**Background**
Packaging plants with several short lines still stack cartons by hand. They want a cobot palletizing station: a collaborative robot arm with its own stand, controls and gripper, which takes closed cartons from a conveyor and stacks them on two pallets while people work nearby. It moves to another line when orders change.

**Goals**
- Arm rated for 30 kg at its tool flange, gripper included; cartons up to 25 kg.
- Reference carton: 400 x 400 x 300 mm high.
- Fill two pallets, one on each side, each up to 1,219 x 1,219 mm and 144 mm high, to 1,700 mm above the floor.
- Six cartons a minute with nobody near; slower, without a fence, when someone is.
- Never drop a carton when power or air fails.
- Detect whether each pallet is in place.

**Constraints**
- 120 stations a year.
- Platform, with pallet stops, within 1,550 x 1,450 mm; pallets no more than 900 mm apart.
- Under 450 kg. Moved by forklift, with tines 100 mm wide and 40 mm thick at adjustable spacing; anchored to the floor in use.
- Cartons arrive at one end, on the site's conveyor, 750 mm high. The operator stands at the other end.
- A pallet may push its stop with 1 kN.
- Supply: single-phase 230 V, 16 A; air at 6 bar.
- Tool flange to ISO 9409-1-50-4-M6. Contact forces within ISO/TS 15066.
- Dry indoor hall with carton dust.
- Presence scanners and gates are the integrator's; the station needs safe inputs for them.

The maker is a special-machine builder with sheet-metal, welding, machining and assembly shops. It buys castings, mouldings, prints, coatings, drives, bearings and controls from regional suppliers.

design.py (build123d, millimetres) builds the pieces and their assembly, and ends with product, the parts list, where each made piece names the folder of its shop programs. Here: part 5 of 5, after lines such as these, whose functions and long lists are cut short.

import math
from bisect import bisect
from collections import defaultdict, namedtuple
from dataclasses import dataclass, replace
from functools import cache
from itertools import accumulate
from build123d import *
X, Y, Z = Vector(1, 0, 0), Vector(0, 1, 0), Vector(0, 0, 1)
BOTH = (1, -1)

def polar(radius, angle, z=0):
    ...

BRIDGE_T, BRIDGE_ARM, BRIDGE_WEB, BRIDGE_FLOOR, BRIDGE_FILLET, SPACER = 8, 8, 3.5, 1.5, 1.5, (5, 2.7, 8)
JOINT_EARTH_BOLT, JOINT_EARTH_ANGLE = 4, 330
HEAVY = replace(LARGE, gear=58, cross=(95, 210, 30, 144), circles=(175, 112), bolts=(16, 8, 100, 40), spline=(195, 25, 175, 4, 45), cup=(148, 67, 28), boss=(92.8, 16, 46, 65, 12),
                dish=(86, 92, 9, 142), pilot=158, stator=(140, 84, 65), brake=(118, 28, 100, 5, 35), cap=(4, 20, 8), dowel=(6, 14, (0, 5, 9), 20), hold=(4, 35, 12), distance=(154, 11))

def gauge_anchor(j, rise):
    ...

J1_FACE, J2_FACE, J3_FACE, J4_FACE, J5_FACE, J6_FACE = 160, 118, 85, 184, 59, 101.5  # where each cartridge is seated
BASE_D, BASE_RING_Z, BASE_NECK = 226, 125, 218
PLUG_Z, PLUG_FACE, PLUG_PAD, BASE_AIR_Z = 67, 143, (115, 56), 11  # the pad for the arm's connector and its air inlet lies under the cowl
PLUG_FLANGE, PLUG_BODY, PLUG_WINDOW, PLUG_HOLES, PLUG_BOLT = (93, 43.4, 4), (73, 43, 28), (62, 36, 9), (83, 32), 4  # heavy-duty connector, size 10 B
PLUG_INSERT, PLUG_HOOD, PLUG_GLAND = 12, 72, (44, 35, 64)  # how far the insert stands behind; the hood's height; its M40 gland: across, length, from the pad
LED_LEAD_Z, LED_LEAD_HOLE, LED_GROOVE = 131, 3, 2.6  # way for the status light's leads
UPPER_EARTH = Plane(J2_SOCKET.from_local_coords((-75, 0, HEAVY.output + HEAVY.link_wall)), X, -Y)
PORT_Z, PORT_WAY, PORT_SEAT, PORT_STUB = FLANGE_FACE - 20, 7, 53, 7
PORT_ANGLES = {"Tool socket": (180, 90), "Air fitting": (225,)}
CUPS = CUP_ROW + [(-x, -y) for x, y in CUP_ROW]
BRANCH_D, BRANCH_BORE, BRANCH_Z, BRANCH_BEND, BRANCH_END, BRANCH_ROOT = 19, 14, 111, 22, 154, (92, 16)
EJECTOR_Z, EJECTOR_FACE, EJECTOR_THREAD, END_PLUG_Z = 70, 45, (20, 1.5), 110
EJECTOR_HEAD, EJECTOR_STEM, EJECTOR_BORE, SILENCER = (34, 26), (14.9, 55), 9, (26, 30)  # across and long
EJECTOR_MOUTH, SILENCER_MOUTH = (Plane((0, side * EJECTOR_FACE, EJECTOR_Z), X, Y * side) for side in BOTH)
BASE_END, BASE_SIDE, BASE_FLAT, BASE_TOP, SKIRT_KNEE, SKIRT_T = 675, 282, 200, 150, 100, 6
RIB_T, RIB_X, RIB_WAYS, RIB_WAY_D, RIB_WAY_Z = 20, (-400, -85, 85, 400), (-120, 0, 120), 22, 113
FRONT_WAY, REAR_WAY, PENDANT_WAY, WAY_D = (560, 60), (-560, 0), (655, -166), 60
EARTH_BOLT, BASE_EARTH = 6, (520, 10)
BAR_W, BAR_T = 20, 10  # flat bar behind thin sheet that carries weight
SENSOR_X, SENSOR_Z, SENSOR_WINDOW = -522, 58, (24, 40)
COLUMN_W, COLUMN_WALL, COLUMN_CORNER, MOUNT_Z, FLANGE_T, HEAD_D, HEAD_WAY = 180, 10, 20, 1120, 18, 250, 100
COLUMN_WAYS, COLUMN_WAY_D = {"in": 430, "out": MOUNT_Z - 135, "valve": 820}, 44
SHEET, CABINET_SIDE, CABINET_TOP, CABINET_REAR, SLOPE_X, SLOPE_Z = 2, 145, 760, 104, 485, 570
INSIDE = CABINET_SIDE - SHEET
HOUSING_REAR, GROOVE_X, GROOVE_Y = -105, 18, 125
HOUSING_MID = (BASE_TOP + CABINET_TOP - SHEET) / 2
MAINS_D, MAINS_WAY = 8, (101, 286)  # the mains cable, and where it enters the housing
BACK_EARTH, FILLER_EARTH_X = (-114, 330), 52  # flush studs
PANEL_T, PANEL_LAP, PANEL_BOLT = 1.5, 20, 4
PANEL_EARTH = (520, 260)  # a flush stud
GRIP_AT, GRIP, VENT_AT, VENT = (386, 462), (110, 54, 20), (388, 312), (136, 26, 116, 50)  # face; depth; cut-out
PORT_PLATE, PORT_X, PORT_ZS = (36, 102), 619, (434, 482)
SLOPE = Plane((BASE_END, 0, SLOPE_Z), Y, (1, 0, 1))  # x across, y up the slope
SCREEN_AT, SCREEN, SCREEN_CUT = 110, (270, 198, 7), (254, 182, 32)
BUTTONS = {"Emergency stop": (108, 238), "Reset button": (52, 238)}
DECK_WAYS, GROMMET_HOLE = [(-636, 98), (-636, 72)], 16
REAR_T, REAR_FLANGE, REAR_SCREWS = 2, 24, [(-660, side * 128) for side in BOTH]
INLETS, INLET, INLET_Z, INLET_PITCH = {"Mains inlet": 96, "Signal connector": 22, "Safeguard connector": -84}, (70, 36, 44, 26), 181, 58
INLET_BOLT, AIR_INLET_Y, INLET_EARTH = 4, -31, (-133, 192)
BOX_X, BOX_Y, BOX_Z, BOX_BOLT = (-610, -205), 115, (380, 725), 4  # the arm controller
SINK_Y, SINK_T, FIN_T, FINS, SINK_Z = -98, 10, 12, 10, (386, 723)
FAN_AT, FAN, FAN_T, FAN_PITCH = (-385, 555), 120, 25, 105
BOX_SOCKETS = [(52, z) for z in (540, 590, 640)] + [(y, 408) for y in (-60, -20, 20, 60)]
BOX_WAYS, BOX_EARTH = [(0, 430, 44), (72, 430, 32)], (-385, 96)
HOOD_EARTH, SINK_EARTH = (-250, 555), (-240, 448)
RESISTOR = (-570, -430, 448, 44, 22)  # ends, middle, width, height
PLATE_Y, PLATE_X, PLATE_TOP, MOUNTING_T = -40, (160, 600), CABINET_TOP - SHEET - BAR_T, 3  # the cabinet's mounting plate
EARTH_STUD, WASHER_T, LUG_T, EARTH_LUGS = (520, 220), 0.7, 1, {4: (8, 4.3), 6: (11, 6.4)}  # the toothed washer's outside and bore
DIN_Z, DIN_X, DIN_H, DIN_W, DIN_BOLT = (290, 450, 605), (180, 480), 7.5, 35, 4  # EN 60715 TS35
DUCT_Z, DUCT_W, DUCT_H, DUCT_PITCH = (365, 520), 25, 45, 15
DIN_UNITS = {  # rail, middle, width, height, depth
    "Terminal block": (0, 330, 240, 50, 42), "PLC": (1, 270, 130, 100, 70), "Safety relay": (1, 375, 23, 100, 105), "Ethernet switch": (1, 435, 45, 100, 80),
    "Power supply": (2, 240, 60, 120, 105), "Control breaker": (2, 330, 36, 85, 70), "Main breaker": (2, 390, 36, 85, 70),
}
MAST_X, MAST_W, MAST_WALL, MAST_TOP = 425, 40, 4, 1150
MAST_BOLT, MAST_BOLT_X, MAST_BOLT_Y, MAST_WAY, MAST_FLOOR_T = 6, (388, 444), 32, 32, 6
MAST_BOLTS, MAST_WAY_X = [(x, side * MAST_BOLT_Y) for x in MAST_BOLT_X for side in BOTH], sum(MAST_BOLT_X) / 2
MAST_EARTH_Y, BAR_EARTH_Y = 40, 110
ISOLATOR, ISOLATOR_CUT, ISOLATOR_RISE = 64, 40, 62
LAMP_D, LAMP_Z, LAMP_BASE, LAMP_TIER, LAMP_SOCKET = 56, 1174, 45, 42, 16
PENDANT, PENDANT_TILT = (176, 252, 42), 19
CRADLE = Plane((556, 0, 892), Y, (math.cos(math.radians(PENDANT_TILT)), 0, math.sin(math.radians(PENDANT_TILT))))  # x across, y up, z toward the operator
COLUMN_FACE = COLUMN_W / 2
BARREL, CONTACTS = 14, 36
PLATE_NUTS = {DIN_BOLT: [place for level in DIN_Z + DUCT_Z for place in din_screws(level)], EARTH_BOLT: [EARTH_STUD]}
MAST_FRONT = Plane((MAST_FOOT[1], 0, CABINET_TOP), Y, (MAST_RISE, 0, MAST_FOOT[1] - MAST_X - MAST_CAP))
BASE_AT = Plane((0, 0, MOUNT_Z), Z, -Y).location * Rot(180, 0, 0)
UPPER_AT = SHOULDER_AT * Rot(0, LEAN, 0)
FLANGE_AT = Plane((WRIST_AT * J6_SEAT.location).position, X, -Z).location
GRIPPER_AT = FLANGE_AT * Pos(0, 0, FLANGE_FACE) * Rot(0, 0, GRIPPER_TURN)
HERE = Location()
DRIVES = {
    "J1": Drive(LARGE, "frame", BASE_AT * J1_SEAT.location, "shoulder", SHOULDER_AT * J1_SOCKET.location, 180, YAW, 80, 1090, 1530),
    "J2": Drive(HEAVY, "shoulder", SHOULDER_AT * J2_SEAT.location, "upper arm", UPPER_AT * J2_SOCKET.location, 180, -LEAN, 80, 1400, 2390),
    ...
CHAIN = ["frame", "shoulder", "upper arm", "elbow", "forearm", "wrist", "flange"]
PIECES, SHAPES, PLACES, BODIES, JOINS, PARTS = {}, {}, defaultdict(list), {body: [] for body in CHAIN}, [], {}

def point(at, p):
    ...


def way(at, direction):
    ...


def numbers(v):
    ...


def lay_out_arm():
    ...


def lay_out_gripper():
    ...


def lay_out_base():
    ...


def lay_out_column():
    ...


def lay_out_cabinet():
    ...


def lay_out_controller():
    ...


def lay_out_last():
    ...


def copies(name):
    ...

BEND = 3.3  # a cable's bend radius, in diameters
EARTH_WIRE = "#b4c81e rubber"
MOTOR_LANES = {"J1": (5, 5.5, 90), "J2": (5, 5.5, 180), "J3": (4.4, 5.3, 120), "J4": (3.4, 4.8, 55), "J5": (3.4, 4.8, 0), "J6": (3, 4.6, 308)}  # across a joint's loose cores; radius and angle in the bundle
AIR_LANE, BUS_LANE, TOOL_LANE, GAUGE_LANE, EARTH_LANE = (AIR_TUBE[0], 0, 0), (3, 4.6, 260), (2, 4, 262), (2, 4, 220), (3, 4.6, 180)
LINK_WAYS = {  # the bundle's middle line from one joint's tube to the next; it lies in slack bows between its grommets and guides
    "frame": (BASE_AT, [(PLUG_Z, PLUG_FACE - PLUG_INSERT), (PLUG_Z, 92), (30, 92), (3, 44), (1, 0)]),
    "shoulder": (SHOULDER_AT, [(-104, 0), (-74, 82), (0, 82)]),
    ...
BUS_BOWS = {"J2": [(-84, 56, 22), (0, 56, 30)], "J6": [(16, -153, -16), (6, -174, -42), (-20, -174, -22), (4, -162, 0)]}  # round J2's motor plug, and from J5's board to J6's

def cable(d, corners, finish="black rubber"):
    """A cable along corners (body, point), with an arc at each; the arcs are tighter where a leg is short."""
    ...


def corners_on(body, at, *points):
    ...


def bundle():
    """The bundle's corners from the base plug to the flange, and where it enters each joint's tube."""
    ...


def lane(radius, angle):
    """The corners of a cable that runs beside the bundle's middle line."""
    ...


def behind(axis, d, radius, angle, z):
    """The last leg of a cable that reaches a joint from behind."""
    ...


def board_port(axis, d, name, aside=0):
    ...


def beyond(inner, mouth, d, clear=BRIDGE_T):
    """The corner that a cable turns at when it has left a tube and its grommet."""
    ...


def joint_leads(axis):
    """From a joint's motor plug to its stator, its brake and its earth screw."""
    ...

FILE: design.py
def arm_cables():
    entry, cables, axes = bundle()[1], [], list(DRIVES)
    inward = {axis: DRIVES[axis].holder != parent for axis, parent in zip(axes, CHAIN)}  # the bundle enters at the output

    def reaching(axis, d, *where):
        """A lane's corners up to where it leaves the bundle for the back of that joint."""
        corners = lane(*where)
        if axis == "J1":
            return corners[: 3 if d == BUS_LANE[0] else 4]
        mouth = entry[axis if inward[axis] else axes[axes.index(axis) - 1]] + 1
        return corners[: mouth + 1] + [beyond(*corners[mouth - 1 : mouth + 1], d)]

    def leaving(axis, d, corners):
        """The rest of a lane, for a cable that starts at the back of that joint."""
        mouth = entry[axis]
        return corners[mouth + 3 :] if inward[axis] else [beyond(corners[mouth + 1], corners[mouth], d), *corners[mouth:]]

    def through(axis, *where):
        """A lane's corners at the output end and at the rear end of a joint's tube."""
        return lane(*where)[entry[axis] : entry[axis] + 2][:: 1 if inward[axis] else -1]

    for before, (axis, drive) in zip([None, *axes], DRIVES.items()):
        j, d = drive.size, MOTOR_LANES[axis][0]
        plug = corners_on(drive.holder, drive.seat, *((j.lead_r + j.plug[1] / 2 + out, 0, j.plug_end + 4) for out in (14, 0))) if axis == "J2" else behind(axis, d, j.lead_r, 0, j.plug_end)  # J2's plug is angled
        cables += [cable(d, reaching(axis, *MOTOR_LANES[axis]) + plug, "orange rubber"), *joint_leads(axis)]
        d, bus = BUS_LANE[0], reaching(axis, *BUS_LANE)
        if before:
            bus = board_port(before, d, "bus out")[::-1] + leaving(before, d, bus)
        bow, port = corners_on(drive.holder, LINK_WAYS[drive.holder][0], *BUS_BOWS.get(axis, ())), board_port(axis, d, "bus in")
        cables.append(cable(d, bus[:1] + bow + port[1:] if axis == "J6" else bus + bow + port, "purple rubber"))
        d, (output, rear) = GAUGE_LANE[0], through(axis, *GAUGE_LANE[1:])
        band = corners_on(drive.driven, drive.socket, *(gauge_anchor(j, rise) for rise in (4.5, BEND * d + BRIDGE_T)))
        cables.append(cable(d, [*band, beyond(rear, output, d), output, rear, beyond(output, rear, d), *board_port(axis, d, "gauge")], "grey rubber"))

    d, (output, rear) = EARTH_LANE[0], through("J2", *EARTH_LANE[1:])
    lug = corners_on("upper arm", UPPER_AT * UPPER_EARTH.location, (25, 0, 20), (6, 0, 2))
    cables.append(cable(d, [*behind("J2", d, HEAVY.lead_r + 5, JOINT_EARTH_ANGLE, HEAVY.flange_end - 1)[::-1], beyond(output, rear, d), rear, output, beyond(rear, output, d, 44), *lug], EARTH_WIRE))
    groove = 1.2 - BASE_NECK / 2
    for side, finish in zip(BOTH, ("red rubber", "black rubber")):
        light = corners_on("frame", BASE_AT, *((x, y, 0.6 * side) for x, y in ((30, -92), (LED_LEAD_Z, -92), (LED_LEAD_Z, groove), (J1_FACE + 5, groove))))
        cables.append(cable(1, board_port("J1", 1, "light", 0.6 * side)[::-1] + corners_on("frame", BASE_AT, (26, -84, 30 + 0.6 * side)) + light, finish))
    air_angle, socket_angle, spare_angle = *PORT_ANGLES["Air fitting"], *PORT_ANGLES["Tool socket"]
    port = lambda angle, radius, z=PORT_Z: corners_on("flange", FLANGE_AT, polar(radius, angle, z))
    ejector = lambda x, out: corners_on("flange", GRIPPER_AT, (x, EJECTOR_FACE + EJECTOR_HEAD[1] + out, EJECTOR_Z))
    inlet = corners_on("frame", BASE_AT, (BASE_AIR_Z, PLUG_FACE + 2 - PORT_STUB), (BASE_AIR_Z, 70))
    cables.append(cable(AIR_LANE[0], inlet + lane(0, 0)[3:] + port(air_angle, PORT_SEAT + 2 - PORT_STUB), "blue plastic"))
    cables.append(cable(AIR_LANE[0], port(air_angle, PORT_SEAT) + port(air_angle, 110) + ejector(-7, 30) + ejector(-7, 0), "#9a9a9a plastic"))
    d = TOOL_LANE[0]
    for name, angle, shift in (("tool", socket_angle, 0), ("spare tool", spare_angle, 70)):
        corners = lane(TOOL_LANE[1], TOOL_LANE[2] + shift)
        cables.append(cable(d, board_port("J6", d, name)[::-1] + leaving("J6", d, corners) + port(angle, 14) + port(angle, PORT_SEAT - PORT_STUB), "purple rubber"))
    return cables + [cable(4, port(socket_angle, PORT_SEAT + 14) + port(socket_angle, 88) + ejector(7, 20) + ejector(7, 0))]

def unit_front(name, across=0, up=0):
    """The last leg of a cable that is plugged into the front of a unit on the mounting plate."""
    row, x, _, _, deep = DIN_UNITS[name]
    return [(x + across, PLATE_Y + DIN_H + deep + out, DIN_Z[row] + up) for out in (36, 0)]


def duct_wire(k, first, x0, second, x1):
    """A wire between two units on the same rail or neighbouring ones, through the duct below the upper rail."""
    y, rows = PLATE_Y + 12 + 3 * k, [DIN_UNITS[name][0] for name in (first, second)]
    duct = DUCT_Z[max(rows) - 1]
    z0, z1 = (DIN_Z[row] + math.copysign(DIN_UNITS[name][3] / 2, duct - DIN_Z[row]) for row, name in zip(rows, (first, second)))
    return [(x0, y, z0), (x0, y, duct), (x1, y, duct), (x1, y, z1)]


def hanging(*corners):
    """The same way with its corners eased, for a cable that hangs free."""
    points = [Vector(c) for c in corners]
    for _ in range(2):
        points = [points[0], *(a + (b - a) * f for a, b in zip(points, points[1:]) for f in (0.25, 0.75)), points[-1]]
    return points


def platform_cables():
    on_slope = lambda u, v, deep: [tuple(SLOPE.from_local_coords((u, v, -deep - out))) for out in (0, 30)]
    isolator = lambda y, x=MAST_WAY_X - 2: [(x, y, 712), (x, y, 778), tuple(MAST_FRONT.from_local_coords((y, ISOLATOR_RISE - ISOLATOR_CUT / 2, -28)))]
    terminal = lambda x: [(x, PLATE_Y + 20, DIN_Z[0] - drop) for drop in (55, 25)]
    to_controller = lambda y, z: [(150, y, z), (-120, y, z), (-190, y - 34, z)]
    under_base = lambda y, z, rise: [(500, y, z), (FRONT_WAY[0] + rise, FRONT_WAY[1] + y / 8, z), (FRONT_WAY[0] + rise, FRONT_WAY[1] + y / 8, 200 + rise)]
    gland_x, gland_z, air_z = PLUG_FACE + PLUG_GLAND[2], MOUNT_Z + PLUG_Z - PLUG_BODY[0] / 2 - PLUG_GLAND[1], MOUNT_Z + BASE_AIR_Z
    plug = lambda y, up: [(145 + up / 2, y, COLUMN_WAYS["out"] - up), (gland_x + up, y, COLUMN_WAYS["out"] + 62 - up / 2), (gland_x + up, y, gland_z)]
    inlet, valve_x, way_z, deck_x = 14 - BASE_END, -COLUMN_FACE - 17, COLUMN_WAYS["in"], DECK_WAYS[0][0]
    pendant = [tuple(CRADLE.from_local_coords((0, v, PENDANT[2] / 2))) for v in (0, -70)]
    runs = [
        (MAINS_D, [(inlet, INLETS["Mains inlet"], INLET_Z), (*DECK_WAYS[0], INLET_Z), (*DECK_WAYS[0], 285), (-380, 101, 258), (-150, *MAINS_WAY), (135, *MAINS_WAY), (135, 101, 712), *isolator(5)]),
        (8, [*isolator(-5)[::-1], (390, -15, 680), (390, -15, 647.5)]),
        (8, [*unit_front("Main breaker")[::-1], *to_controller(101, way_z), (-420, 67, way_z)]),
        (6, [*unit_front("Safety relay", 0, -15)[::-1], *to_controller(111, way_z), (-300, 77, way_z), (-300, 52, way_z)]),
        (5, [*unit_front("Ethernet switch", 0, -12)[::-1], (400, 116, way_z + 8), *to_controller(106, way_z + 8), (-270, 72, way_z + 8), (-270, 52, way_z + 8)]),
        *[(4.5, [(inlet, INLETS["Signal connector"] + 4 * step, INLET_Z), (deck_x + step, 22 + 4 * step, INLET_Z), (deck_x + step, 72, INLET_Z), (deck_x + step, 72, 250), (-590, 111, 272 - step), (-380, 111, 258 - step), (150, 111, 258 - step), *end])
          for step, end in ((2.5, unit_front("Terminal block", -100)), (-2.5, [(400, 112, 400), *unit_front("Ethernet switch", 12, -22)]))],  # pick sensor and fieldbus
        (14, [(-339, -50, 478), (-339, -50, 410), (-262, 0, way_z), (-20, 0, way_z), (-20, 0, COLUMN_WAYS["out"]), *plug(4, 0)]),  # motors and brakes of J1 to J3
        (10, [(-292, -50, 478), (-292, -50, way_z - 4), (-240, -12, way_z - 4), (-32, -12, way_z - 4), (-32, -2, COLUMN_WAYS["out"] + 11), *plug(-2, -11)]),  # of J4 to J6
        (6, [(-240, 30, way_z - 4), (-222, 11, way_z - 4), (-8, 11, way_z - 4), (-8, -3, COLUMN_WAYS["out"] - 10), *plug(-3, 10)]),  # joint bus
        (6, [(inlet, INLETS["Safeguard connector"], INLET_Z), (-620, INLETS["Safeguard connector"], INLET_Z), *((REAR_WAY[0], -3.1, z) for z in (INLET_Z, RIB_WAY_Z)), (-10, -3.1, RIB_WAY_Z),
             (-10, -2, way_z - 14), (-220, -2, way_z - 14), (-240, 26, way_z - 16)]),  # protective stop and speed input
        (4, [(RESISTOR[1], -74, RESISTOR[2] + 12), (-386, -50, RESISTOR[2] + 12), (-386, -50, 478)]),
        (3, [(valve_x, 0, 883), (valve_x, 0, 830), (-55, 0, 830), (-55, 0, way_z + 15), (-218, 0, way_z + 15), (-222, 37, way_z + 15), (-240, 37, way_z + 15)]),
        (5, [*on_slope(60, SCREEN_AT, SCREEN_CUT[2]), *unit_front("Ethernet switch", 0, 20)]),
        (4, [*on_slope(90, SCREEN_AT, SCREEN_CUT[2]), (530, 90, 330), *unit_front("Terminal block", 105)]),
        (4, [*on_slope(*BUTTONS["Emergency stop"], CONTACTS - 1), *unit_front("Safety relay", 4, 20)]),
        (4, [*on_slope(*BUTTONS["Reset button"], CONTACTS), (440, 100, 600), *unit_front("Safety relay", -4, 5)]),
        (4, [(MAST_X, 0, LAMP_Z - CONTACTS), (MAST_X, 0, 885), (405, 0, 848), (405, 0, 735), (290, 100, 690), *unit_front("PLC", 20, 15)]),
        (3, [(VENT_AT[0], VENT[3] - CABINET_SIDE - PANEL_T, VENT_AT[1]), (VENT_AT[0], -70, VENT_AT[1]), (620, -70, VENT_AT[1]), (620, 45, 300), *unit_front("Terminal block", 90, 8)]),
        (6, [*hanging(*pendant, (700, -120, 680), (690, -166, 380), (*PENDANT_WAY, 240), (*PENDANT_WAY, 175)), (*PENDANT_WAY, 105), (575, 50, 105), (575, 50, 260),
             (470, 110, way_z - 8), *to_controller(110, way_z - 8), (-285, 76, way_z - 8), (-285, 52, way_z - 8)]),
        *[(5, [(PORT_X, CABINET_SIDE + PANEL_T - CONTACTS, z), (PORT_X, 80, z), *unit_front("Ethernet switch", 8, 10 * k - 2)]) for k, z in enumerate(PORT_ZS)],
        *[(4, [(SENSOR_X, side * 330, SENSOR_Z), (SENSOR_X, side * 262, SENSOR_Z), (SENSOR_X, side * 250, 100), (-460, side * 120, RIB_WAY_Z), *under_base(side * 120, RIB_WAY_Z, 6 * side - 8), *terminal(420 + 12 * side)]) for side in BOTH],
        (6, [(-480, 35, 492), (-480, 35, 560), (-480, -26, 560)]), (4, [(-420, 37, 470), (-400, 37, 470)]), (4, [(-320, 22, 530), (-320, -26, 530)]), (3, [(FAN_AT[0], 90, FAN_AT[1]), (FAN_AT[0], 52, FAN_AT[1])]),
        *[(3, [(BOX_X[0] + CONTACTS, y, z), (-500, y, z), (-440, 46, 520 + 10 * k), (-400, 46, 520 + 10 * k)]) for k, (y, z) in enumerate(BOX_SOCKETS[:3])],
        *[(3, [(BOX_X[0] + CONTACTS, y, z), (-560, y, z), (-556, 35, 440 + 8 * k), (-540, 35, 440 + 8 * k)]) for k, (y, z) in enumerate(BOX_SOCKETS[3:])],
    ]
    wires = [
        duct_wire(0, "Main breaker", 390, "Control breaker", 345), duct_wire(1, "Control breaker", 315, "Power supply", 255),
        duct_wire(0, "Terminal block", 255, "PLC", 225), duct_wire(1, "Terminal block", 315, "PLC", 285), duct_wire(2, "Terminal block", 345, "Safety relay", 375), duct_wire(3, "Terminal block", 405, "Ethernet switch", 435),
        [*unit_front("Power supply", 0, -20)[::-1], (190, 90, 450), *unit_front("Terminal block", -80, 8)], [*unit_front("PLC", 50)[::-1], (375, 122, DIN_Z[1] + 25), *unit_front("Ethernet switch", -8, 25)],
    ]
    air = [
        [(PORT_STUB - 2 - BASE_END, AIR_INLET_Y, INLET_Z), (-635, AIR_INLET_Y, INLET_Z), (-600, 3.1, INLET_Z), *((REAR_WAY[0], 3.1, z) for z in (INLET_Z, RIB_WAY_Z)), (0, 3.1, RIB_WAY_Z), (10, 14, 400), (10, 12, 812), (valve_x, 12, 812), (valve_x, 12, 871)],
        [(valve_x, -12, 871), (valve_x, -12, 812), (50, -12, 812), (50, -12, COLUMN_WAYS["out"]), (135, -12, COLUMN_WAYS["out"]), (gland_x - 29, -12, COLUMN_WAYS["out"] + 62), (gland_x - 29, 0, air_z), (PLUG_FACE, 0, air_z)],
    ]
    (x, y), floor = BOX_EARTH, BOX_Z[0] + SHEET
    from_strip = lambda across, up: unit_front("Terminal block", across, up)[::-1]
    under_bar, (stud_x, stud_z), rear = CABINET_TOP - SHEET - BAR_T - 2, PANEL_EARTH, REAR_T + 2 - BASE_END
    earth = [
        [*isolator(0, MAST_WAY_X + 6)[::-1], (492, 30, 650), (492, -15, DIN_Z[0]), (450, -15, DIN_Z[0])],
        [*terminal(444)[::-1], (EARTH_STUD[0] - 30, PLATE_Y + 20, EARTH_STUD[1]), (EARTH_STUD[0] - 6, PLATE_Y + 2, EARTH_STUD[1])],
        [*terminal(438)[::-1], (470, 0, 175), (BASE_EARTH[0] - 6, BASE_EARTH[1], BASE_TOP + 2)],
        [*from_strip(114, 10), (475, BAR_EARTH_Y, 330), (458, BAR_EARTH_Y, 725), (MAST_BOLT_X[1] + 6, BAR_EARTH_Y, under_bar)],
        [*from_strip(114, 3), (482, 95, 330), (482, 95, 670), (MAST_WAY_X, MAST_EARTH_Y + 7, 725), (MAST_WAY_X, MAST_EARTH_Y + 7, CABINET_TOP - 2)],
        [*from_strip(114, -4), (480, 100, 200), (stud_x - 30, 125, stud_z), (stud_x - 6, CABINET_SIDE - 2, stud_z)],
        [*from_strip(114, -11), (625, 20, 275), (625, -90, 200), (stud_x + 30, -125, stud_z), (stud_x + 6, 2 - CABINET_SIDE, stud_z)],
        [*from_strip(-110, 10), (185, 102, way_z - 9), *to_controller(102, way_z - 9), (x + 50, 68, way_z - 9), (x + 25, y, floor + 8), (x + 6, y, floor + 2)],
        [(-420, 66, floor + 22), (x - 12, 66, floor + 22), (x, y - 20, floor + 5), (x, y - 6, floor + 2)],
        [(x + 6, y, floor + 4), (-300, y, floor + 18), (-285, y, HOOD_EARTH[1]), (HOOD_EARTH[0] - 6, BOX_Y - SHEET - 2, HOOD_EARTH[1])],
        [(x + 4, y - 4, floor + 2), (-228, 84, floor + 14), (-228, -62, floor + 14), (SINK_EARTH[0], SINK_Y + SINK_T + 2, SINK_EARTH[1] - 6)],
        [*from_strip(-114, 3), (140, 118, 340), (100, 122, HOUSING_MID), (FILLER_EARTH_X + 6, INSIDE - 2, HOUSING_MID)],
        [*from_strip(-114, -4), (135, 40, 300), (125, -118, 340), (100, -122, HOUSING_MID), (FILLER_EARTH_X + 6, 2 - INSIDE, HOUSING_MID)],
        [*from_strip(-114, -11), (130, 30, 285), (120, -108, 305), (-70, -108, 305), (HOUSING_REAR + SHEET + 2, BACK_EARTH[0], BACK_EARTH[1] - 6)],
        [(inlet, INLETS["Mains inlet"], INLET_Z - 9), (-645, INLETS["Mains inlet"], INLET_Z - 9), (-645, INLET_EARTH[0] + 20, INLET_Z - 9), (rear, INLET_EARTH[0] + 6, INLET_EARTH[1])],
    ]
    laid = [(d, points, "black rubber") for d, points in runs] + [(2.5, points, "blue rubber") for points in wires] + [(6, points, "blue plastic") for points in air] + [(3, points, EARTH_WIRE) for points in earth]
    return [cable(d, corners_on("frame", HERE, *points), finish) for d, points, finish in laid]


def axis_entries():
    """Each axis with its rotor, its gearing and its drive. The ranges are the bare arm's; the controller keeps it clear of station and gripper."""
    joints, couples, drives = [], [], []
    for (axis, d), parent, child in zip(DRIVES.items(), CHAIN, CHAIN[1:]):
        line = {"type": "hinge", "at": numbers(point(d.seat, (0, 0, d.size.cross_top))), "axis": numbers(way(d.seat, Z))}
        joints += [{"name": axis, "on": parent, "moves": child, **line, "range": [-d.limit - d.pose, d.limit - d.pose]}, {"name": f"{axis} rotor", "on": d.holder, "moves": f"{axis} rotor", **line}]
        couples.append({"follows": f"{axis} rotor", "drive": axis, "ratio": d.size.ratio * (-1 if d.holder == parent else 1), "between": [PARTS[axis]["plug"], PARTS[axis]["cup"]], "unit": True})
        drives.append({"joint": axis, "by": [PARTS[axis]["stator"], PARTS[axis]["magnets"]], "rated": d.rated, "peak": d.peak, "speed": d.speed, "brake": True})
    return {"joints": joints, "couples": couples, "drives": drives}


if __name__ == "__main__":
    order = [*lay_out_base(), *lay_out_column(), *lay_out_cabinet(), *lay_out_controller(), *lay_out_arm(), *lay_out_gripper(), *lay_out_last()]
    assembly = Compound(children=[
        *copies("Base skirt"),  # Base skirt
        *copies("Cross rib"),  # Cross rib
        *copies("Foot bar"),  # Foot bar
        *copies("End plate"),  # End plate
        *copies("Cover rail"),  # Cover rail
        *copies("Column seat"),  # Column seat
        *copies("Guide post"),  # Guide post
        *copies("Cable bush 60"),  # Cable bush 60
        *copies("Cable bush 22"),  # Cable bush 22
        *copies("Levelling screw M12x30"),  # Levelling screw M12x30
        *copies("Lock nut M12"),  # Lock nut M12
        *copies("Sensor bracket"),  # Sensor bracket
        *copies("Pallet sensor"),  # Pallet sensor
        *copies("Sensor nut"),  # Sensor nut
        *copies("Cable gland"),  # Cable gland
        *copies("Cap screw M4x12"),  # Cap screw M4x12
        *copies("Right guide"),  # Right guide
        *copies("Guide nose"),  # Guide nose
        *copies("Guide tail"),  # Guide tail
        *copies("Stop strap"),  # Stop strap
        *copies("Stop channel"),  # Stop channel
        *copies("Stop root"),  # Stop root
        *copies("Cap screw M8x12"),  # Cap screw M8x12
        *copies("Button screw M8x16"),  # Button screw M8x16
        *copies("Left guide"),  # Left guide
        *copies("Column tube"),  # Column tube
        *copies("Column foot"),  # Column foot
        *copies("Column head"),  # Column head
        *copies("Column collar"),  # Column collar
        *copies("Housing top"),  # Housing top
        *copies("Column tie"),  # Column tie
        *copies("Cowl block"),  # Cowl block
        *copies("Arm plate"),  # Arm plate
        *copies("Dowel 8x30"),  # Dowel 8x30
        *copies("Cable bush 44"),  # Cable bush 44
        *copies("Cap screw M12x35"),  # Cap screw M12x35
        *copies("Cap screw M10x30"),  # Cap screw M10x30
        *copies("Column sleeve"),  # Column sleeve
        *copies("Button screw M4x10"),  # Button screw M4x10
        *copies("Column shroud"),  # Column shroud
        *copies("Air valve"),  # Air valve
        *copies("Cap screw M4x40"),  # Cap screw M4x40
        *copies("Valve box"),  # Valve box
        *copies("Cabinet wrap"),  # Cabinet wrap
        *copies("Right cabinet side"),  # Right cabinet side
        *copies("Left cabinet side"),  # Left cabinet side
        *copies("Cross bar"),  # Cross bar
        *copies("Touchscreen"),  # Touchscreen
        *copies("Touchscreen glass"),  # Touchscreen glass
        *copies("Stop legend"),  # Stop legend
        *copies("Toothed washer"),  # Toothed washer
        *copies("Earth lug"),  # Earth lug
        *copies("Cap screw M6x8"),  # Cap screw M6x8
        *copies("Clinch nut M4"),  # Clinch nut M4
        *copies("Mast foot"),  # Mast foot
        *copies("Mast floor"),  # Mast floor
        *copies("Open mast cheek"),  # Open mast cheek
        *copies("Mast cheek"),  # Mast cheek
        *copies("Mast collar"),  # Mast collar
        *copies("Mast tube"),  # Mast tube
        *copies("Mast back"),  # Mast back
        *copies("Isolator"),  # Isolator
        *copies("Isolator knob"),  # Isolator knob
        *copies("Lamp adapter"),  # Lamp adapter
        *copies("Clear lamp tiers"),  # Clear lamp tiers
        *copies("Green lamp tier"),  # Green lamp tier
        *copies("Mast cover"),  # Mast cover
        *copies("Button screw M3x6"),  # Button screw M3x6
        *copies("Lamp base"),  # Lamp base
        *copies("Panel nut"),  # Panel nut
        *copies("Button screw M4x8"),  # Button screw M4x8
        *copies("Right cradle arm"),  # Right cradle arm
        *copies("Left cradle arm"),  # Left cradle arm
        *copies("Pendant cradle"),  # Pendant cradle
        *copies("Button screw M6x20"),  # Button screw M6x20
        *copies("Cable bush 32"),  # Cable bush 32
        *copies("Emergency stop"),  # Emergency stop
        *copies("Reset button"),  # Reset button
        *copies("Port plate"),  # Port plate
        *copies("Port socket"),  # Port socket
        *copies("Splice strip"),  # Splice strip
        *copies("Button screw M5x8"),  # Button screw M5x8
        *copies("Mounting plate"),  # Mounting plate
        *copies("Clinch nut M6"),  # Clinch nut M6
        *copies("Mounting rail"),  # Mounting rail
        *copies("Button screw M4x6"),  # Button screw M4x6
        *copies("Terminal block"),  # Terminal block
        *copies("PLC"),  # PLC
        *copies("Safety relay"),  # Safety relay
        *copies("Ethernet switch"),  # Ethernet switch
        *copies("Power supply"),  # Power supply
        *copies("Control breaker"),  # Control breaker
        *copies("Main breaker"),  # Main breaker
        *copies("Wiring duct"),  # Wiring duct
        *copies("Cap screw M6x10"),  # Cap screw M6x10
        *copies("Cap screw M6x12"),  # Cap screw M6x12
        *copies("Housing filler"),  # Housing filler
        *copies("Button screw M5x10"),  # Button screw M5x10
        *copies("Earth stud"),  # Earth stud
        *copies("Nut M6"),  # Nut M6
        *copies("Red panel"),  # Red panel
        *copies("Recessed grip"),  # Recessed grip
        *copies("Outlet filter"),  # Outlet filter
        *copies("Filter fan"),  # Filter fan
        *copies("Housing back"),  # Housing back
        *copies("Grommet 44"),  # Grommet 44
        *copies("Grommet 32"),  # Grommet 32
        *copies("Grommet 28"),  # Grommet 28
        *copies("Cord grip"),  # Cord grip
        *copies("Deck cover"),  # Deck cover
        *copies("Leg pad"),  # Leg pad
        *copies("Controller leg"),  # Controller leg
        *copies("Deck grommet"),  # Deck grommet
        *copies("Controller chassis"),  # Controller chassis
        *copies("Controller runner"),  # Controller runner
        *copies("Button screw M6x10"),  # Button screw M6x10
        *copies("Controller grip"),  # Controller grip
        *copies("Socket plate"),  # Socket plate
        *copies("Controller power supply"),  # Controller power supply
        *copies("Main and safety boards"),  # Main and safety boards
        *copies("Heat sink"),  # Heat sink
        *copies("Servo amplifier"),  # Servo amplifier
        *copies("Braking resistor"),  # Braking resistor
        *copies("Corner strip"),  # Corner strip
        *copies("Corner post"),  # Corner post
        *copies("Controller hood"),  # Controller hood
        *copies("Controller fan"),  # Controller fan
        *copies("Connector panel"),  # Connector panel
        *copies("Air inlet"),  # Air inlet
        *copies("Air inlet nut"),  # Air inlet nut
        *copies("Mains inlet"),  # Mains inlet
        *copies("Nut M4"),  # Nut M4
        *copies("Signal connector"),  # Signal connector
        *copies("Safeguard connector"),  # Safeguard connector
        *copies("Bridging plug"),  # Bridging plug
        *copies("Button screw M6x25"),  # Button screw M6x25
        *copies("Shoulder"),  # Shoulder
        *copies("Upper arm"),  # Upper arm
        *copies("Elbow"),  # Elbow
        *copies("Forearm"),  # Forearm
        *copies("Wrist"),  # Wrist
        *copies("Flange body"),  # Flange body
        *copies("Tool flange"),  # Tool flange
        *copies("Tool socket"),  # Tool socket
        *copies("Air fitting"),  # Air fitting
        *copies("Arm base"),  # Arm base
        *copies("Base plug"),  # Base plug
        *copies("Base plug hood"),  # Base plug hood
        *copies("Joint housing 50"),  # Joint housing 50
        *copies("End cap 50"),  # End cap 50
        *copies("Rotor shaft 50"),  # Rotor shaft 50
        *copies("Torque disc 50"),  # Torque disc 50
        *copies("Cable tube 50"),  # Cable tube 50
        *copies("Joint board 84"),  # Joint board 84
        *copies("Tube bridge 50"),  # Tube bridge 50
        *copies("Stator 50"),  # Stator 50
        *copies("Rotor 50"),  # Rotor 50
        *copies("Circular spline 50"),  # Circular spline 50
        *copies("Flexspline 50"),  # Flexspline 50
        *copies("Wave generator 50"),  # Wave generator 50
        *copies("Crossed roller outer ring 50"),  # Crossed roller outer ring 50
        *copies("Crossed roller inner ring 50"),  # Crossed roller inner ring 50
        *copies("Brake body 50 light"),  # Brake body 50 light
        *copies("Brake disc 50 light"),  # Brake disc 50 light
        *copies("Bearing 6909 outer ring"),  # Bearing 6909 outer ring
        *copies("Bearing 6909 inner ring"),  # Bearing 6909 inner ring
        *copies("Shaft seal 50"),  # Shaft seal 50
        *copies("V-ring 50"),  # V-ring 50
        *copies("O-ring 172x1.5"),  # O-ring 172x1.5
        *copies("O-ring 88x1"),  # O-ring 88x1
        *copies("Strain gauge band 50"),  # Strain gauge band 50
        *copies("Motor encoder ring 50"),  # Motor encoder ring 50
        *copies("Output encoder ring 50"),  # Output encoder ring 50
        *copies("Friction shim 50"),  # Friction shim 50
        *copies("Bearing shim 50"),  # Bearing shim 50
        *copies("Retaining ring 50"),  # Retaining ring 50
        *copies("Tube seal 50"),  # Tube seal 50
        *copies("Bearing 6707 outer ring"),  # Bearing 6707 outer ring
        *copies("Bearing 6707 inner ring"),  # Bearing 6707 inner ring
        *copies("Board spacer"),  # Board spacer
        *copies("Harness grommet 50"),  # Harness grommet 50
        *copies("Tube liner 50"),  # Tube liner 50
        *copies("Lead sleeve 50"),  # Lead sleeve 50
        *copies("Motor plug 23 A"),  # Motor plug 23 A
        *copies("Dowel 6x20"),  # Dowel 6x20
        *copies("Toothed washer M4"),  # Toothed washer M4
        *copies("Earth lug M4"),  # Earth lug M4
        *copies("Cap screw M5x30"),  # Cap screw M5x30
        *copies("Cap screw M5x20"),  # Cap screw M5x20
        *copies("Cap screw M8x35"),  # Cap screw M8x35
        *copies("Cap screw M4x30"),  # Cap screw M4x30
        *copies("Sealing screw M10x20"),  # Sealing screw M10x20
        *copies("Set screw M2.5x4"),  # Set screw M2.5x4
        *copies("Cap screw M2.5x25"),  # Cap screw M2.5x25
        *copies("Cap screw M8x90"),  # Cap screw M8x90
        *copies("Status light"),  # Status light
        *copies("Base ring"),  # Base ring
        *copies("Button screw M3x8"),  # Button screw M3x8
        *copies("Washer screw M10x45"),  # Washer screw M10x45
        *copies("Washer screw M8x40"),  # Washer screw M8x40
        *copies("Joint housing 58"),  # Joint housing 58
        *copies("End cap 58"),  # End cap 58
        *copies("Rotor shaft 58"),  # Rotor shaft 58
        *copies("Torque disc 58"),  # Torque disc 58
        *copies("Cable tube 58"),  # Cable tube 58
        *copies("Distance ring 58"),  # Distance ring 58
        *copies("Stator 58"),  # Stator 58
        *copies("Rotor 58"),  # Rotor 58
        *copies("Circular spline 58"),  # Circular spline 58
        *copies("Flexspline 58"),  # Flexspline 58
        *copies("Wave generator 58"),  # Wave generator 58
        *copies("Crossed roller outer ring 58"),  # Crossed roller outer ring 58
        *copies("Crossed roller inner ring 58"),  # Crossed roller inner ring 58
        *copies("Brake body 58"),  # Brake body 58
        *copies("Brake disc 58"),  # Brake disc 58
        *copies("O-ring 155x1.5"),  # O-ring 155x1.5
        *copies("O-ring 93x1"),  # O-ring 93x1
        *copies("Strain gauge band 58"),  # Strain gauge band 58
        *copies("Friction shim 58"),  # Friction shim 58
        *copies("Tube liner 58"),  # Tube liner 58
        *copies("Dowel 6x14"),  # Dowel 6x14
        *copies("Cap screw M5x35"),  # Cap screw M5x35
        *copies("Sealing screw M12x25"),  # Sealing screw M12x25
        *copies("Cap screw M8x100"),  # Cap screw M8x100
        *copies("Forearm ring"),  # Forearm ring
        *copies("Joint housing 25"),  # Joint housing 25
        *copies("End cap 25"),  # End cap 25
        *copies("Rotor shaft 25"),  # Rotor shaft 25
        *copies("Torque disc 25"),  # Torque disc 25
        *copies("Cable tube 25"),  # Cable tube 25
        *copies("Joint board 56"),  # Joint board 56
        *copies("Tube bridge 25"),  # Tube bridge 25
        *copies("Stator 25"),  # Stator 25
        *copies("Rotor 25"),  # Rotor 25
        *copies("Circular spline 25"),  # Circular spline 25
        *copies("Flexspline 25"),  # Flexspline 25
        *copies("Wave generator 25"),  # Wave generator 25
        *copies("Crossed roller outer ring 25"),  # Crossed roller outer ring 25
        *copies("Crossed roller inner ring 25"),  # Crossed roller inner ring 25
        *copies("Brake body 25"),  # Brake body 25
        *copies("Brake disc 25"),  # Brake disc 25
        *copies("Bearing 6805 outer ring"),  # Bearing 6805 outer ring
        *copies("Bearing 6805 inner ring"),  # Bearing 6805 inner ring
        *copies("Shaft seal 25"),  # Shaft seal 25
        *copies("V-ring 25"),  # V-ring 25
        *copies("O-ring 87x1.5"),  # O-ring 87x1.5
        *copies("O-ring 53x1"),  # O-ring 53x1
        *copies("Strain gauge band 25"),  # Strain gauge band 25
        *copies("Motor encoder ring 25"),  # Motor encoder ring 25
        *copies("Output encoder ring 25"),  # Output encoder ring 25
        *copies("Friction shim 25"),  # Friction shim 25
        *copies("Bearing shim 25"),  # Bearing shim 25
        *copies("Retaining ring 25"),  # Retaining ring 25
        *copies("Tube seal 25"),  # Tube seal 25
        *copies("Bearing 6705 outer ring"),  # Bearing 6705 outer ring
        *copies("Bearing 6705 inner ring"),  # Bearing 6705 inner ring
        *copies("Harness grommet 25"),  # Harness grommet 25
        *copies("Tube liner 25"),  # Tube liner 25
        *copies("Lead sleeve 25"),  # Lead sleeve 25
        *copies("Motor plug 8 A"),  # Motor plug 8 A
        *copies("Dowel 4x16"),  # Dowel 4x16
        *copies("Dowel 4x12"),  # Dowel 4x12
        *copies("Cap screw M3x18"),  # Cap screw M3x18
        *copies("Cap screw M3x14"),  # Cap screw M3x14
        *copies("Cap screw M4x16"),  # Cap screw M4x16
        *copies("Sealing screw M5x12"),  # Sealing screw M5x12
        *copies("Cap screw M5x50"),  # Cap screw M5x50
        *copies("Washer screw M5x30"),  # Washer screw M5x30
        *copies("Joint housing 40"),  # Joint housing 40
        *copies("End cap 40"),  # End cap 40
        *copies("Rotor shaft 40"),  # Rotor shaft 40
        *copies("Torque disc 40"),  # Torque disc 40
        *copies("Cable tube 40"),  # Cable tube 40
        *copies("Tube bridge 40"),  # Tube bridge 40
        *copies("Stator 40"),  # Stator 40
        *copies("Rotor 40"),  # Rotor 40
        *copies("Circular spline 40"),  # Circular spline 40
        *copies("Flexspline 40"),  # Flexspline 40
        *copies("Wave generator 40"),  # Wave generator 40
        *copies("Crossed roller outer ring 40"),  # Crossed roller outer ring 40
        *copies("Crossed roller inner ring 40"),  # Crossed roller inner ring 40
        *copies("Brake body 40"),  # Brake body 40
        *copies("Brake disc 40"),  # Brake disc 40
        *copies("Bearing 6907 outer ring"),  # Bearing 6907 outer ring
        *copies("Bearing 6907 inner ring"),  # Bearing 6907 inner ring
        *copies("Shaft seal 40"),  # Shaft seal 40
        *copies("V-ring 40"),  # V-ring 40
        *copies("O-ring 137x1.5"),  # O-ring 137x1.5
        *copies("O-ring 78x1"),  # O-ring 78x1
        *copies("Strain gauge band 40"),  # Strain gauge band 40
        *copies("Motor encoder ring 40"),  # Motor encoder ring 40
        *copies("Output encoder ring 40"),  # Output encoder ring 40
        *copies("Friction shim 40"),  # Friction shim 40
        *copies("Bearing shim 40"),  # Bearing shim 40
        *copies("Retaining ring 40"),  # Retaining ring 40
        *copies("Tube seal 40"),  # Tube seal 40
        *copies("Bearing 6706 outer ring"),  # Bearing 6706 outer ring
        *copies("Bearing 6706 inner ring"),  # Bearing 6706 inner ring
        *copies("Harness grommet 40"),  # Harness grommet 40
        *copies("Tube liner 40"),  # Tube liner 40
        *copies("Lead sleeve 40"),  # Lead sleeve 40
        *copies("Dowel 5x18"),  # Dowel 5x18
        *copies("Cap screw M4x22"),  # Cap screw M4x22
        *copies("Cap screw M4x20"),  # Cap screw M4x20
        *copies("Cap screw M6x30"),  # Cap screw M6x30
        *copies("Cap screw M4x25"),  # Cap screw M4x25
        *copies("Sealing screw M8x16"),  # Sealing screw M8x16
        *copies("Cap screw M6x75"),  # Cap screw M6x75
        *copies("Washer screw M6x35"),  # Washer screw M6x35
        *copies("Joint housing 20"),  # Joint housing 20
        *copies("End cap 20"),  # End cap 20
        *copies("Rotor shaft 20"),  # Rotor shaft 20
        *copies("Torque disc 20"),  # Torque disc 20
        *copies("Cable tube 20"),  # Cable tube 20
        *copies("Tool board 56"),  # Tool board 56
        *copies("Tube bridge 20"),  # Tube bridge 20
        *copies("Stator 20"),  # Stator 20
        *copies("Rotor 20"),  # Rotor 20
        *copies("Circular spline 20"),  # Circular spline 20
        *copies("Flexspline 20"),  # Flexspline 20
        *copies("Wave generator 20"),  # Wave generator 20
        *copies("Crossed roller outer ring 20"),  # Crossed roller outer ring 20
        *copies("Crossed roller inner ring 20"),  # Crossed roller inner ring 20
        *copies("Brake body 20"),  # Brake body 20
        *copies("Brake disc 20"),  # Brake disc 20
        *copies("Bearing 6804 outer ring"),  # Bearing 6804 outer ring
        *copies("Bearing 6804 inner ring"),  # Bearing 6804 inner ring
        *copies("Shaft seal 20"),  # Shaft seal 20
        *copies("V-ring 20"),  # V-ring 20
        *copies("O-ring 72x1.5"),  # O-ring 72x1.5
        *copies("O-ring 33x1"),  # O-ring 33x1
        *copies("Strain gauge band 20"),  # Strain gauge band 20
        *copies("Motor encoder ring 20"),  # Motor encoder ring 20
        *copies("Output encoder ring 20"),  # Output encoder ring 20
        *copies("Friction shim 20"),  # Friction shim 20
        *copies("Bearing shim 20"),  # Bearing shim 20
        *copies("Retaining ring 20"),  # Retaining ring 20
        *copies("Tube seal 20"),  # Tube seal 20
        *copies("Bearing 6704 outer ring"),  # Bearing 6704 outer ring
        *copies("Bearing 6704 inner ring"),  # Bearing 6704 inner ring
        *copies("Harness grommet 20"),  # Harness grommet 20
        *copies("Tube liner 20"),  # Tube liner 20
        *copies("Lead sleeve 20"),  # Lead sleeve 20
        *copies("Dowel 3x28"),  # Dowel 3x28
        *copies("Dowel 3x10"),  # Dowel 3x10
        *copies("Cap screw M2.5x16"),  # Cap screw M2.5x16
        *copies("Cap screw M2.5x12"),  # Cap screw M2.5x12
        *copies("Sealing screw M4x10"),  # Sealing screw M4x10
        *copies("Cap screw M4x45"),  # Cap screw M4x45
        *copies("Wrist ring"),  # Wrist ring
        *copies("Cap screw M4x35"),  # Cap screw M4x35
        *copies("Harness clamp 34"),  # Harness clamp 34
        *copies("Harness guide 34"),  # Harness guide 34
        *copies("Harness guide 16"),  # Harness guide 16
        *copies("Shoulder gasket"),  # Shoulder gasket
        *copies("Shoulder cover"),  # Shoulder cover
        *copies("J2 gasket"),  # J2 gasket
        *copies("J2 cover"),  # J2 cover
        *copies("J3 gasket"),  # J3 gasket
        *copies("J3 cover"),  # J3 cover
        *copies("Elbow gasket"),  # Elbow gasket
        *copies("Elbow cover"),  # Elbow cover
        *copies("Cap screw M3x10"),  # Cap screw M3x10
        *copies("Forearm gasket"),  # Forearm gasket
        *copies("Forearm cover"),  # Forearm cover
        *copies("Wrist gasket"),  # Wrist gasket
        *copies("Wrist cover"),  # Wrist cover
        *copies("Gripper adapter"),  # Gripper adapter
        *copies("Dowel 6x16"),  # Dowel 6x16
        *copies("Gripper manifold"),  # Gripper manifold
        *copies("Threaded bush 13"),  # Threaded bush 13
        *copies("Threaded bush 20"),  # Threaded bush 20
        *copies("Nose seat"),  # Nose seat
        *copies("Vacuum ejector"),  # Vacuum ejector
        *copies("O-ring 12x1.5"),  # O-ring 12x1.5
        *copies("End plug"),  # End plug
        *copies("Exhaust silencer"),  # Exhaust silencer
        *copies("Suction cup"),  # Suction cup
        *copies("Cap screw M6x20"),  # Cap screw M6x20
        *copies("Button screw M5x16"),  # Button screw M5x16
        *copies("Cowl wrap"),  # Cowl wrap
        *copies("Cowl cheek"),  # Cowl cheek
        *copies("Pendant"),  # Pendant
        *copies("Pendant glass"),  # Pendant glass
        *copies("Pendant stop"),  # Pendant stop
        *copies("Button screw M6x12"),  # Button screw M6x12
    ])
    product = {
        "name": "Cobot palletizing station",
        "yearly": 120,
        "pieces": PIECES,
        "bodies": BODIES,
        "joins": JOINS,
        **axis_entries(),
        "tools": [{"on": "Tool flange-1", "at": numbers(GRIPPER_AT.position), "payload_kg": 30}],  # with the gripper; the controller allows 25 kg beyond 1,756 mm

        # Supply rails
        #   230 V 16 A    mains inlet > isolator > main breaker > controller power supply (3G1.5)
        #   Earth         mains inlet > connector panel, and > terminal strip, with a wire each to mounting plate, base, cabinet, mast, both red panels, both fillers,
        #                 housing back and controller chassis; from there to its supply, hood and heat sink. Each motor cable's earth core ends on its joint's
        #                 end cap, which is screwed on bare faces to the link that holds it; the upper arm holds no joint, and has a wire from J2's cap.
        #   230 V 4 A     control breaker > power supply
        #   24 V 10 A     power supply > fused terminals > PLC, safety relay, switch, touchscreen, tower lamp, filter fan, pallet sensors
        #   300 V DC 10 A controller power supply, behind its contactor > servo amplifier; at 390 V its chopper turns on the braking resistor (3.8 kW; J2 gives back 1 kW)
        #   24 V 8 A      controller power supply > fuse 4 A > the amplifier's brake outputs (62 W); fuse 3 A > main and safety boards, pendant, fan, air valve; fuse 1 A > joint bus
        # Motors and brakes: each joint has its own stage and brake output of the servo amplifier, and its own cores from the base plug to its motor plug:
        #   three phases, earth and the brake's pair. J1, J2 18 A peak on 1.5 mm2; J3 11 A on 1 mm2; J4, J5 5 A on 0.5 mm2; J6 3 A on 0.34 mm2; brakes 0.7 A at most on 0.34 to 0.14 mm2
        #   A brake output breaks both leads, by one switch for each channel of the safety board; both are read back, and a 48 V clamp closes the brake in 30 ms.
        # Base plug: the 18 phases lie in its 500 V modules, the 12 brake leads and the bus's 8 in its screened 50 V module, and the earth cores on its frame. Air has its own inlet.
        # Harness: loose, finely stranded thin-wall ETFE cores round the air tube, with no sheath; the earthed links are their screen. It turns freely in lined tubes, grommets and
        #   guides, and is gripped only at the base plug, the upper arm's clamp, and J4's and J5's grommets. At their limits J1 with J2 twist it 390 deg/m, J3 with J4 320,
        #   and J5 270. Only the air tube and three thin leads pass J6, and the tube swivels in the air fitting.
        # Joint bus (24 V 0.6 A on doubled pins, and two RS-485 pairs, board to board): each board has two channels, each with its own torque bridge, converter,
        #   encoder, processor and pair. One reads the motor's ring, the other the output's; the safety board compares them, and stops on a difference or a silence.
        #   Board and controller both keep each joint's count of whole turns, and the brake holds it while power is off; if the two differ, the axis has to be mastered.
        #   J1's board also lights the base ring. J6's gives the tool sockets fused 24 V, two switched outputs (vacuum off, blow-off) and two inputs (vacuum switch, spare).
        # Inputs: pallet sensors and pick sensor > PLC, which drives the tower lamp and talks to main board, touchscreen and fieldbus socket through the switch.
        #   The pendant's cable ends on the main and safety boards: its data, and its stop and enabling switch on two channels each. So does the air valve's pressure switch.
        # Safeguard connector > safety board, two channels on each socket. Protective stop: gate, curtain, scanner or an outside stop; its bridging plug stands in for none.
        #   Speed input: a scanner's field. While it is open, as delivered, the safety board holds every point of arm and carton under 120 mm/s, and under 60 mm/s within
        #   500 mm of pallets, conveyor or station, where someone can be trapped. Only while it is closed may the arm run at full speed, with the tool under 2 m/s.
        # Contact: at 40 N on the torque bridges the drives stop it at 5 m/s2, starting within 10 ms, and then back off. From 120 mm/s that takes 2.6 mm, and gives
        #   198 N on a shin that may take 260 N for a moment; from 60 mm/s it takes 1 mm and gives 112 N on a trapped hand, which may take 140 N (ISO/TS 15066).
        # Stop, category 1: panel stop > safety relay, or pendant stop, enabling switch or protective stop > safety board. The drives ramp down in 0.5 s at most;
        #   then, or as soon as the ramp is missed, it closes the brakes, turns torque off and opens the contactor. A power cut starts the same ramp.
        #   The joint bus stays on, and the reset button rearms the relay.
        # Air, 6 bar: air inlet > air valve > the arm's air inlet > through all six joints > air fitting > ejector > exhaust duct > silencer. At -0.6 bar the twelve cups hold
        #   1,410 N. The controller keeps the carton under 5 m/s2, which with 28.5 kg and a friction of 0.5 asks 570 N of them. A stop on the brakes alone asks 680 N
        #   in J1's swing, and 1,300 N at most with J1 to J3 all at full speed.
        #   Without power both valves stay open and the ejector runs on. Without air its non-return valve keeps the vacuum while the arm sets the carton down.
        # The motors' leads pass the end caps in sleeves; the brakes' and the status light's are potted in their holes. Plugs get their contacts after the harness is threaded.
        "cables": arm_cables() + platform_cables(),
        "order": order,
        "show": [  # at full speed, with nobody near
            {"move": {"J1": -113, "J2": -20, "J3": 0, "J5": -20, "J6": -113}, "seconds": 1.5},  # over the conveyor
            {"move": {"J2": -31, "J3": -4, "J5": -35}, "seconds": 0.6},  # onto the carton
            {"move": {"J2": -12, "J3": 4, "J5": -8}, "seconds": 0.6},
            {"move": {"J1": -23, "J2": -30, "J3": -18, "J4": 12, "J5": -48, "J6": 157}, "seconds": 1.7},  # to the pallet, turned and tipped
            {"move": {"J2": -52, "J3": -16, "J4": 0, "J5": -68}, "seconds": 0.7},  # set down
            {"move": {"J1": 0, "J2": 0, "J3": 0, "J5": 0, "J6": 0}, "seconds": 1.1},
        ],
        "spec": {
            "grams": 410000,  # 255 kg for platform and gripper are an estimate
            "volts": 230, "watts": 3000, "mates": [["Tool flange-1", "PCD 50"]],
            "flows": [{"of": "air", "bar": 0.6, "in": numbers(point(GRIPPER_AT, (*CUPS[0], BRANCH_END))), "out": numbers(point(GRIPPER_AT, SILENCER_MOUTH.offset(SILENCER[1] - 3).origin)), "bore": 6}],  # from the farthest cup through the ejector to the open air
        },
    }
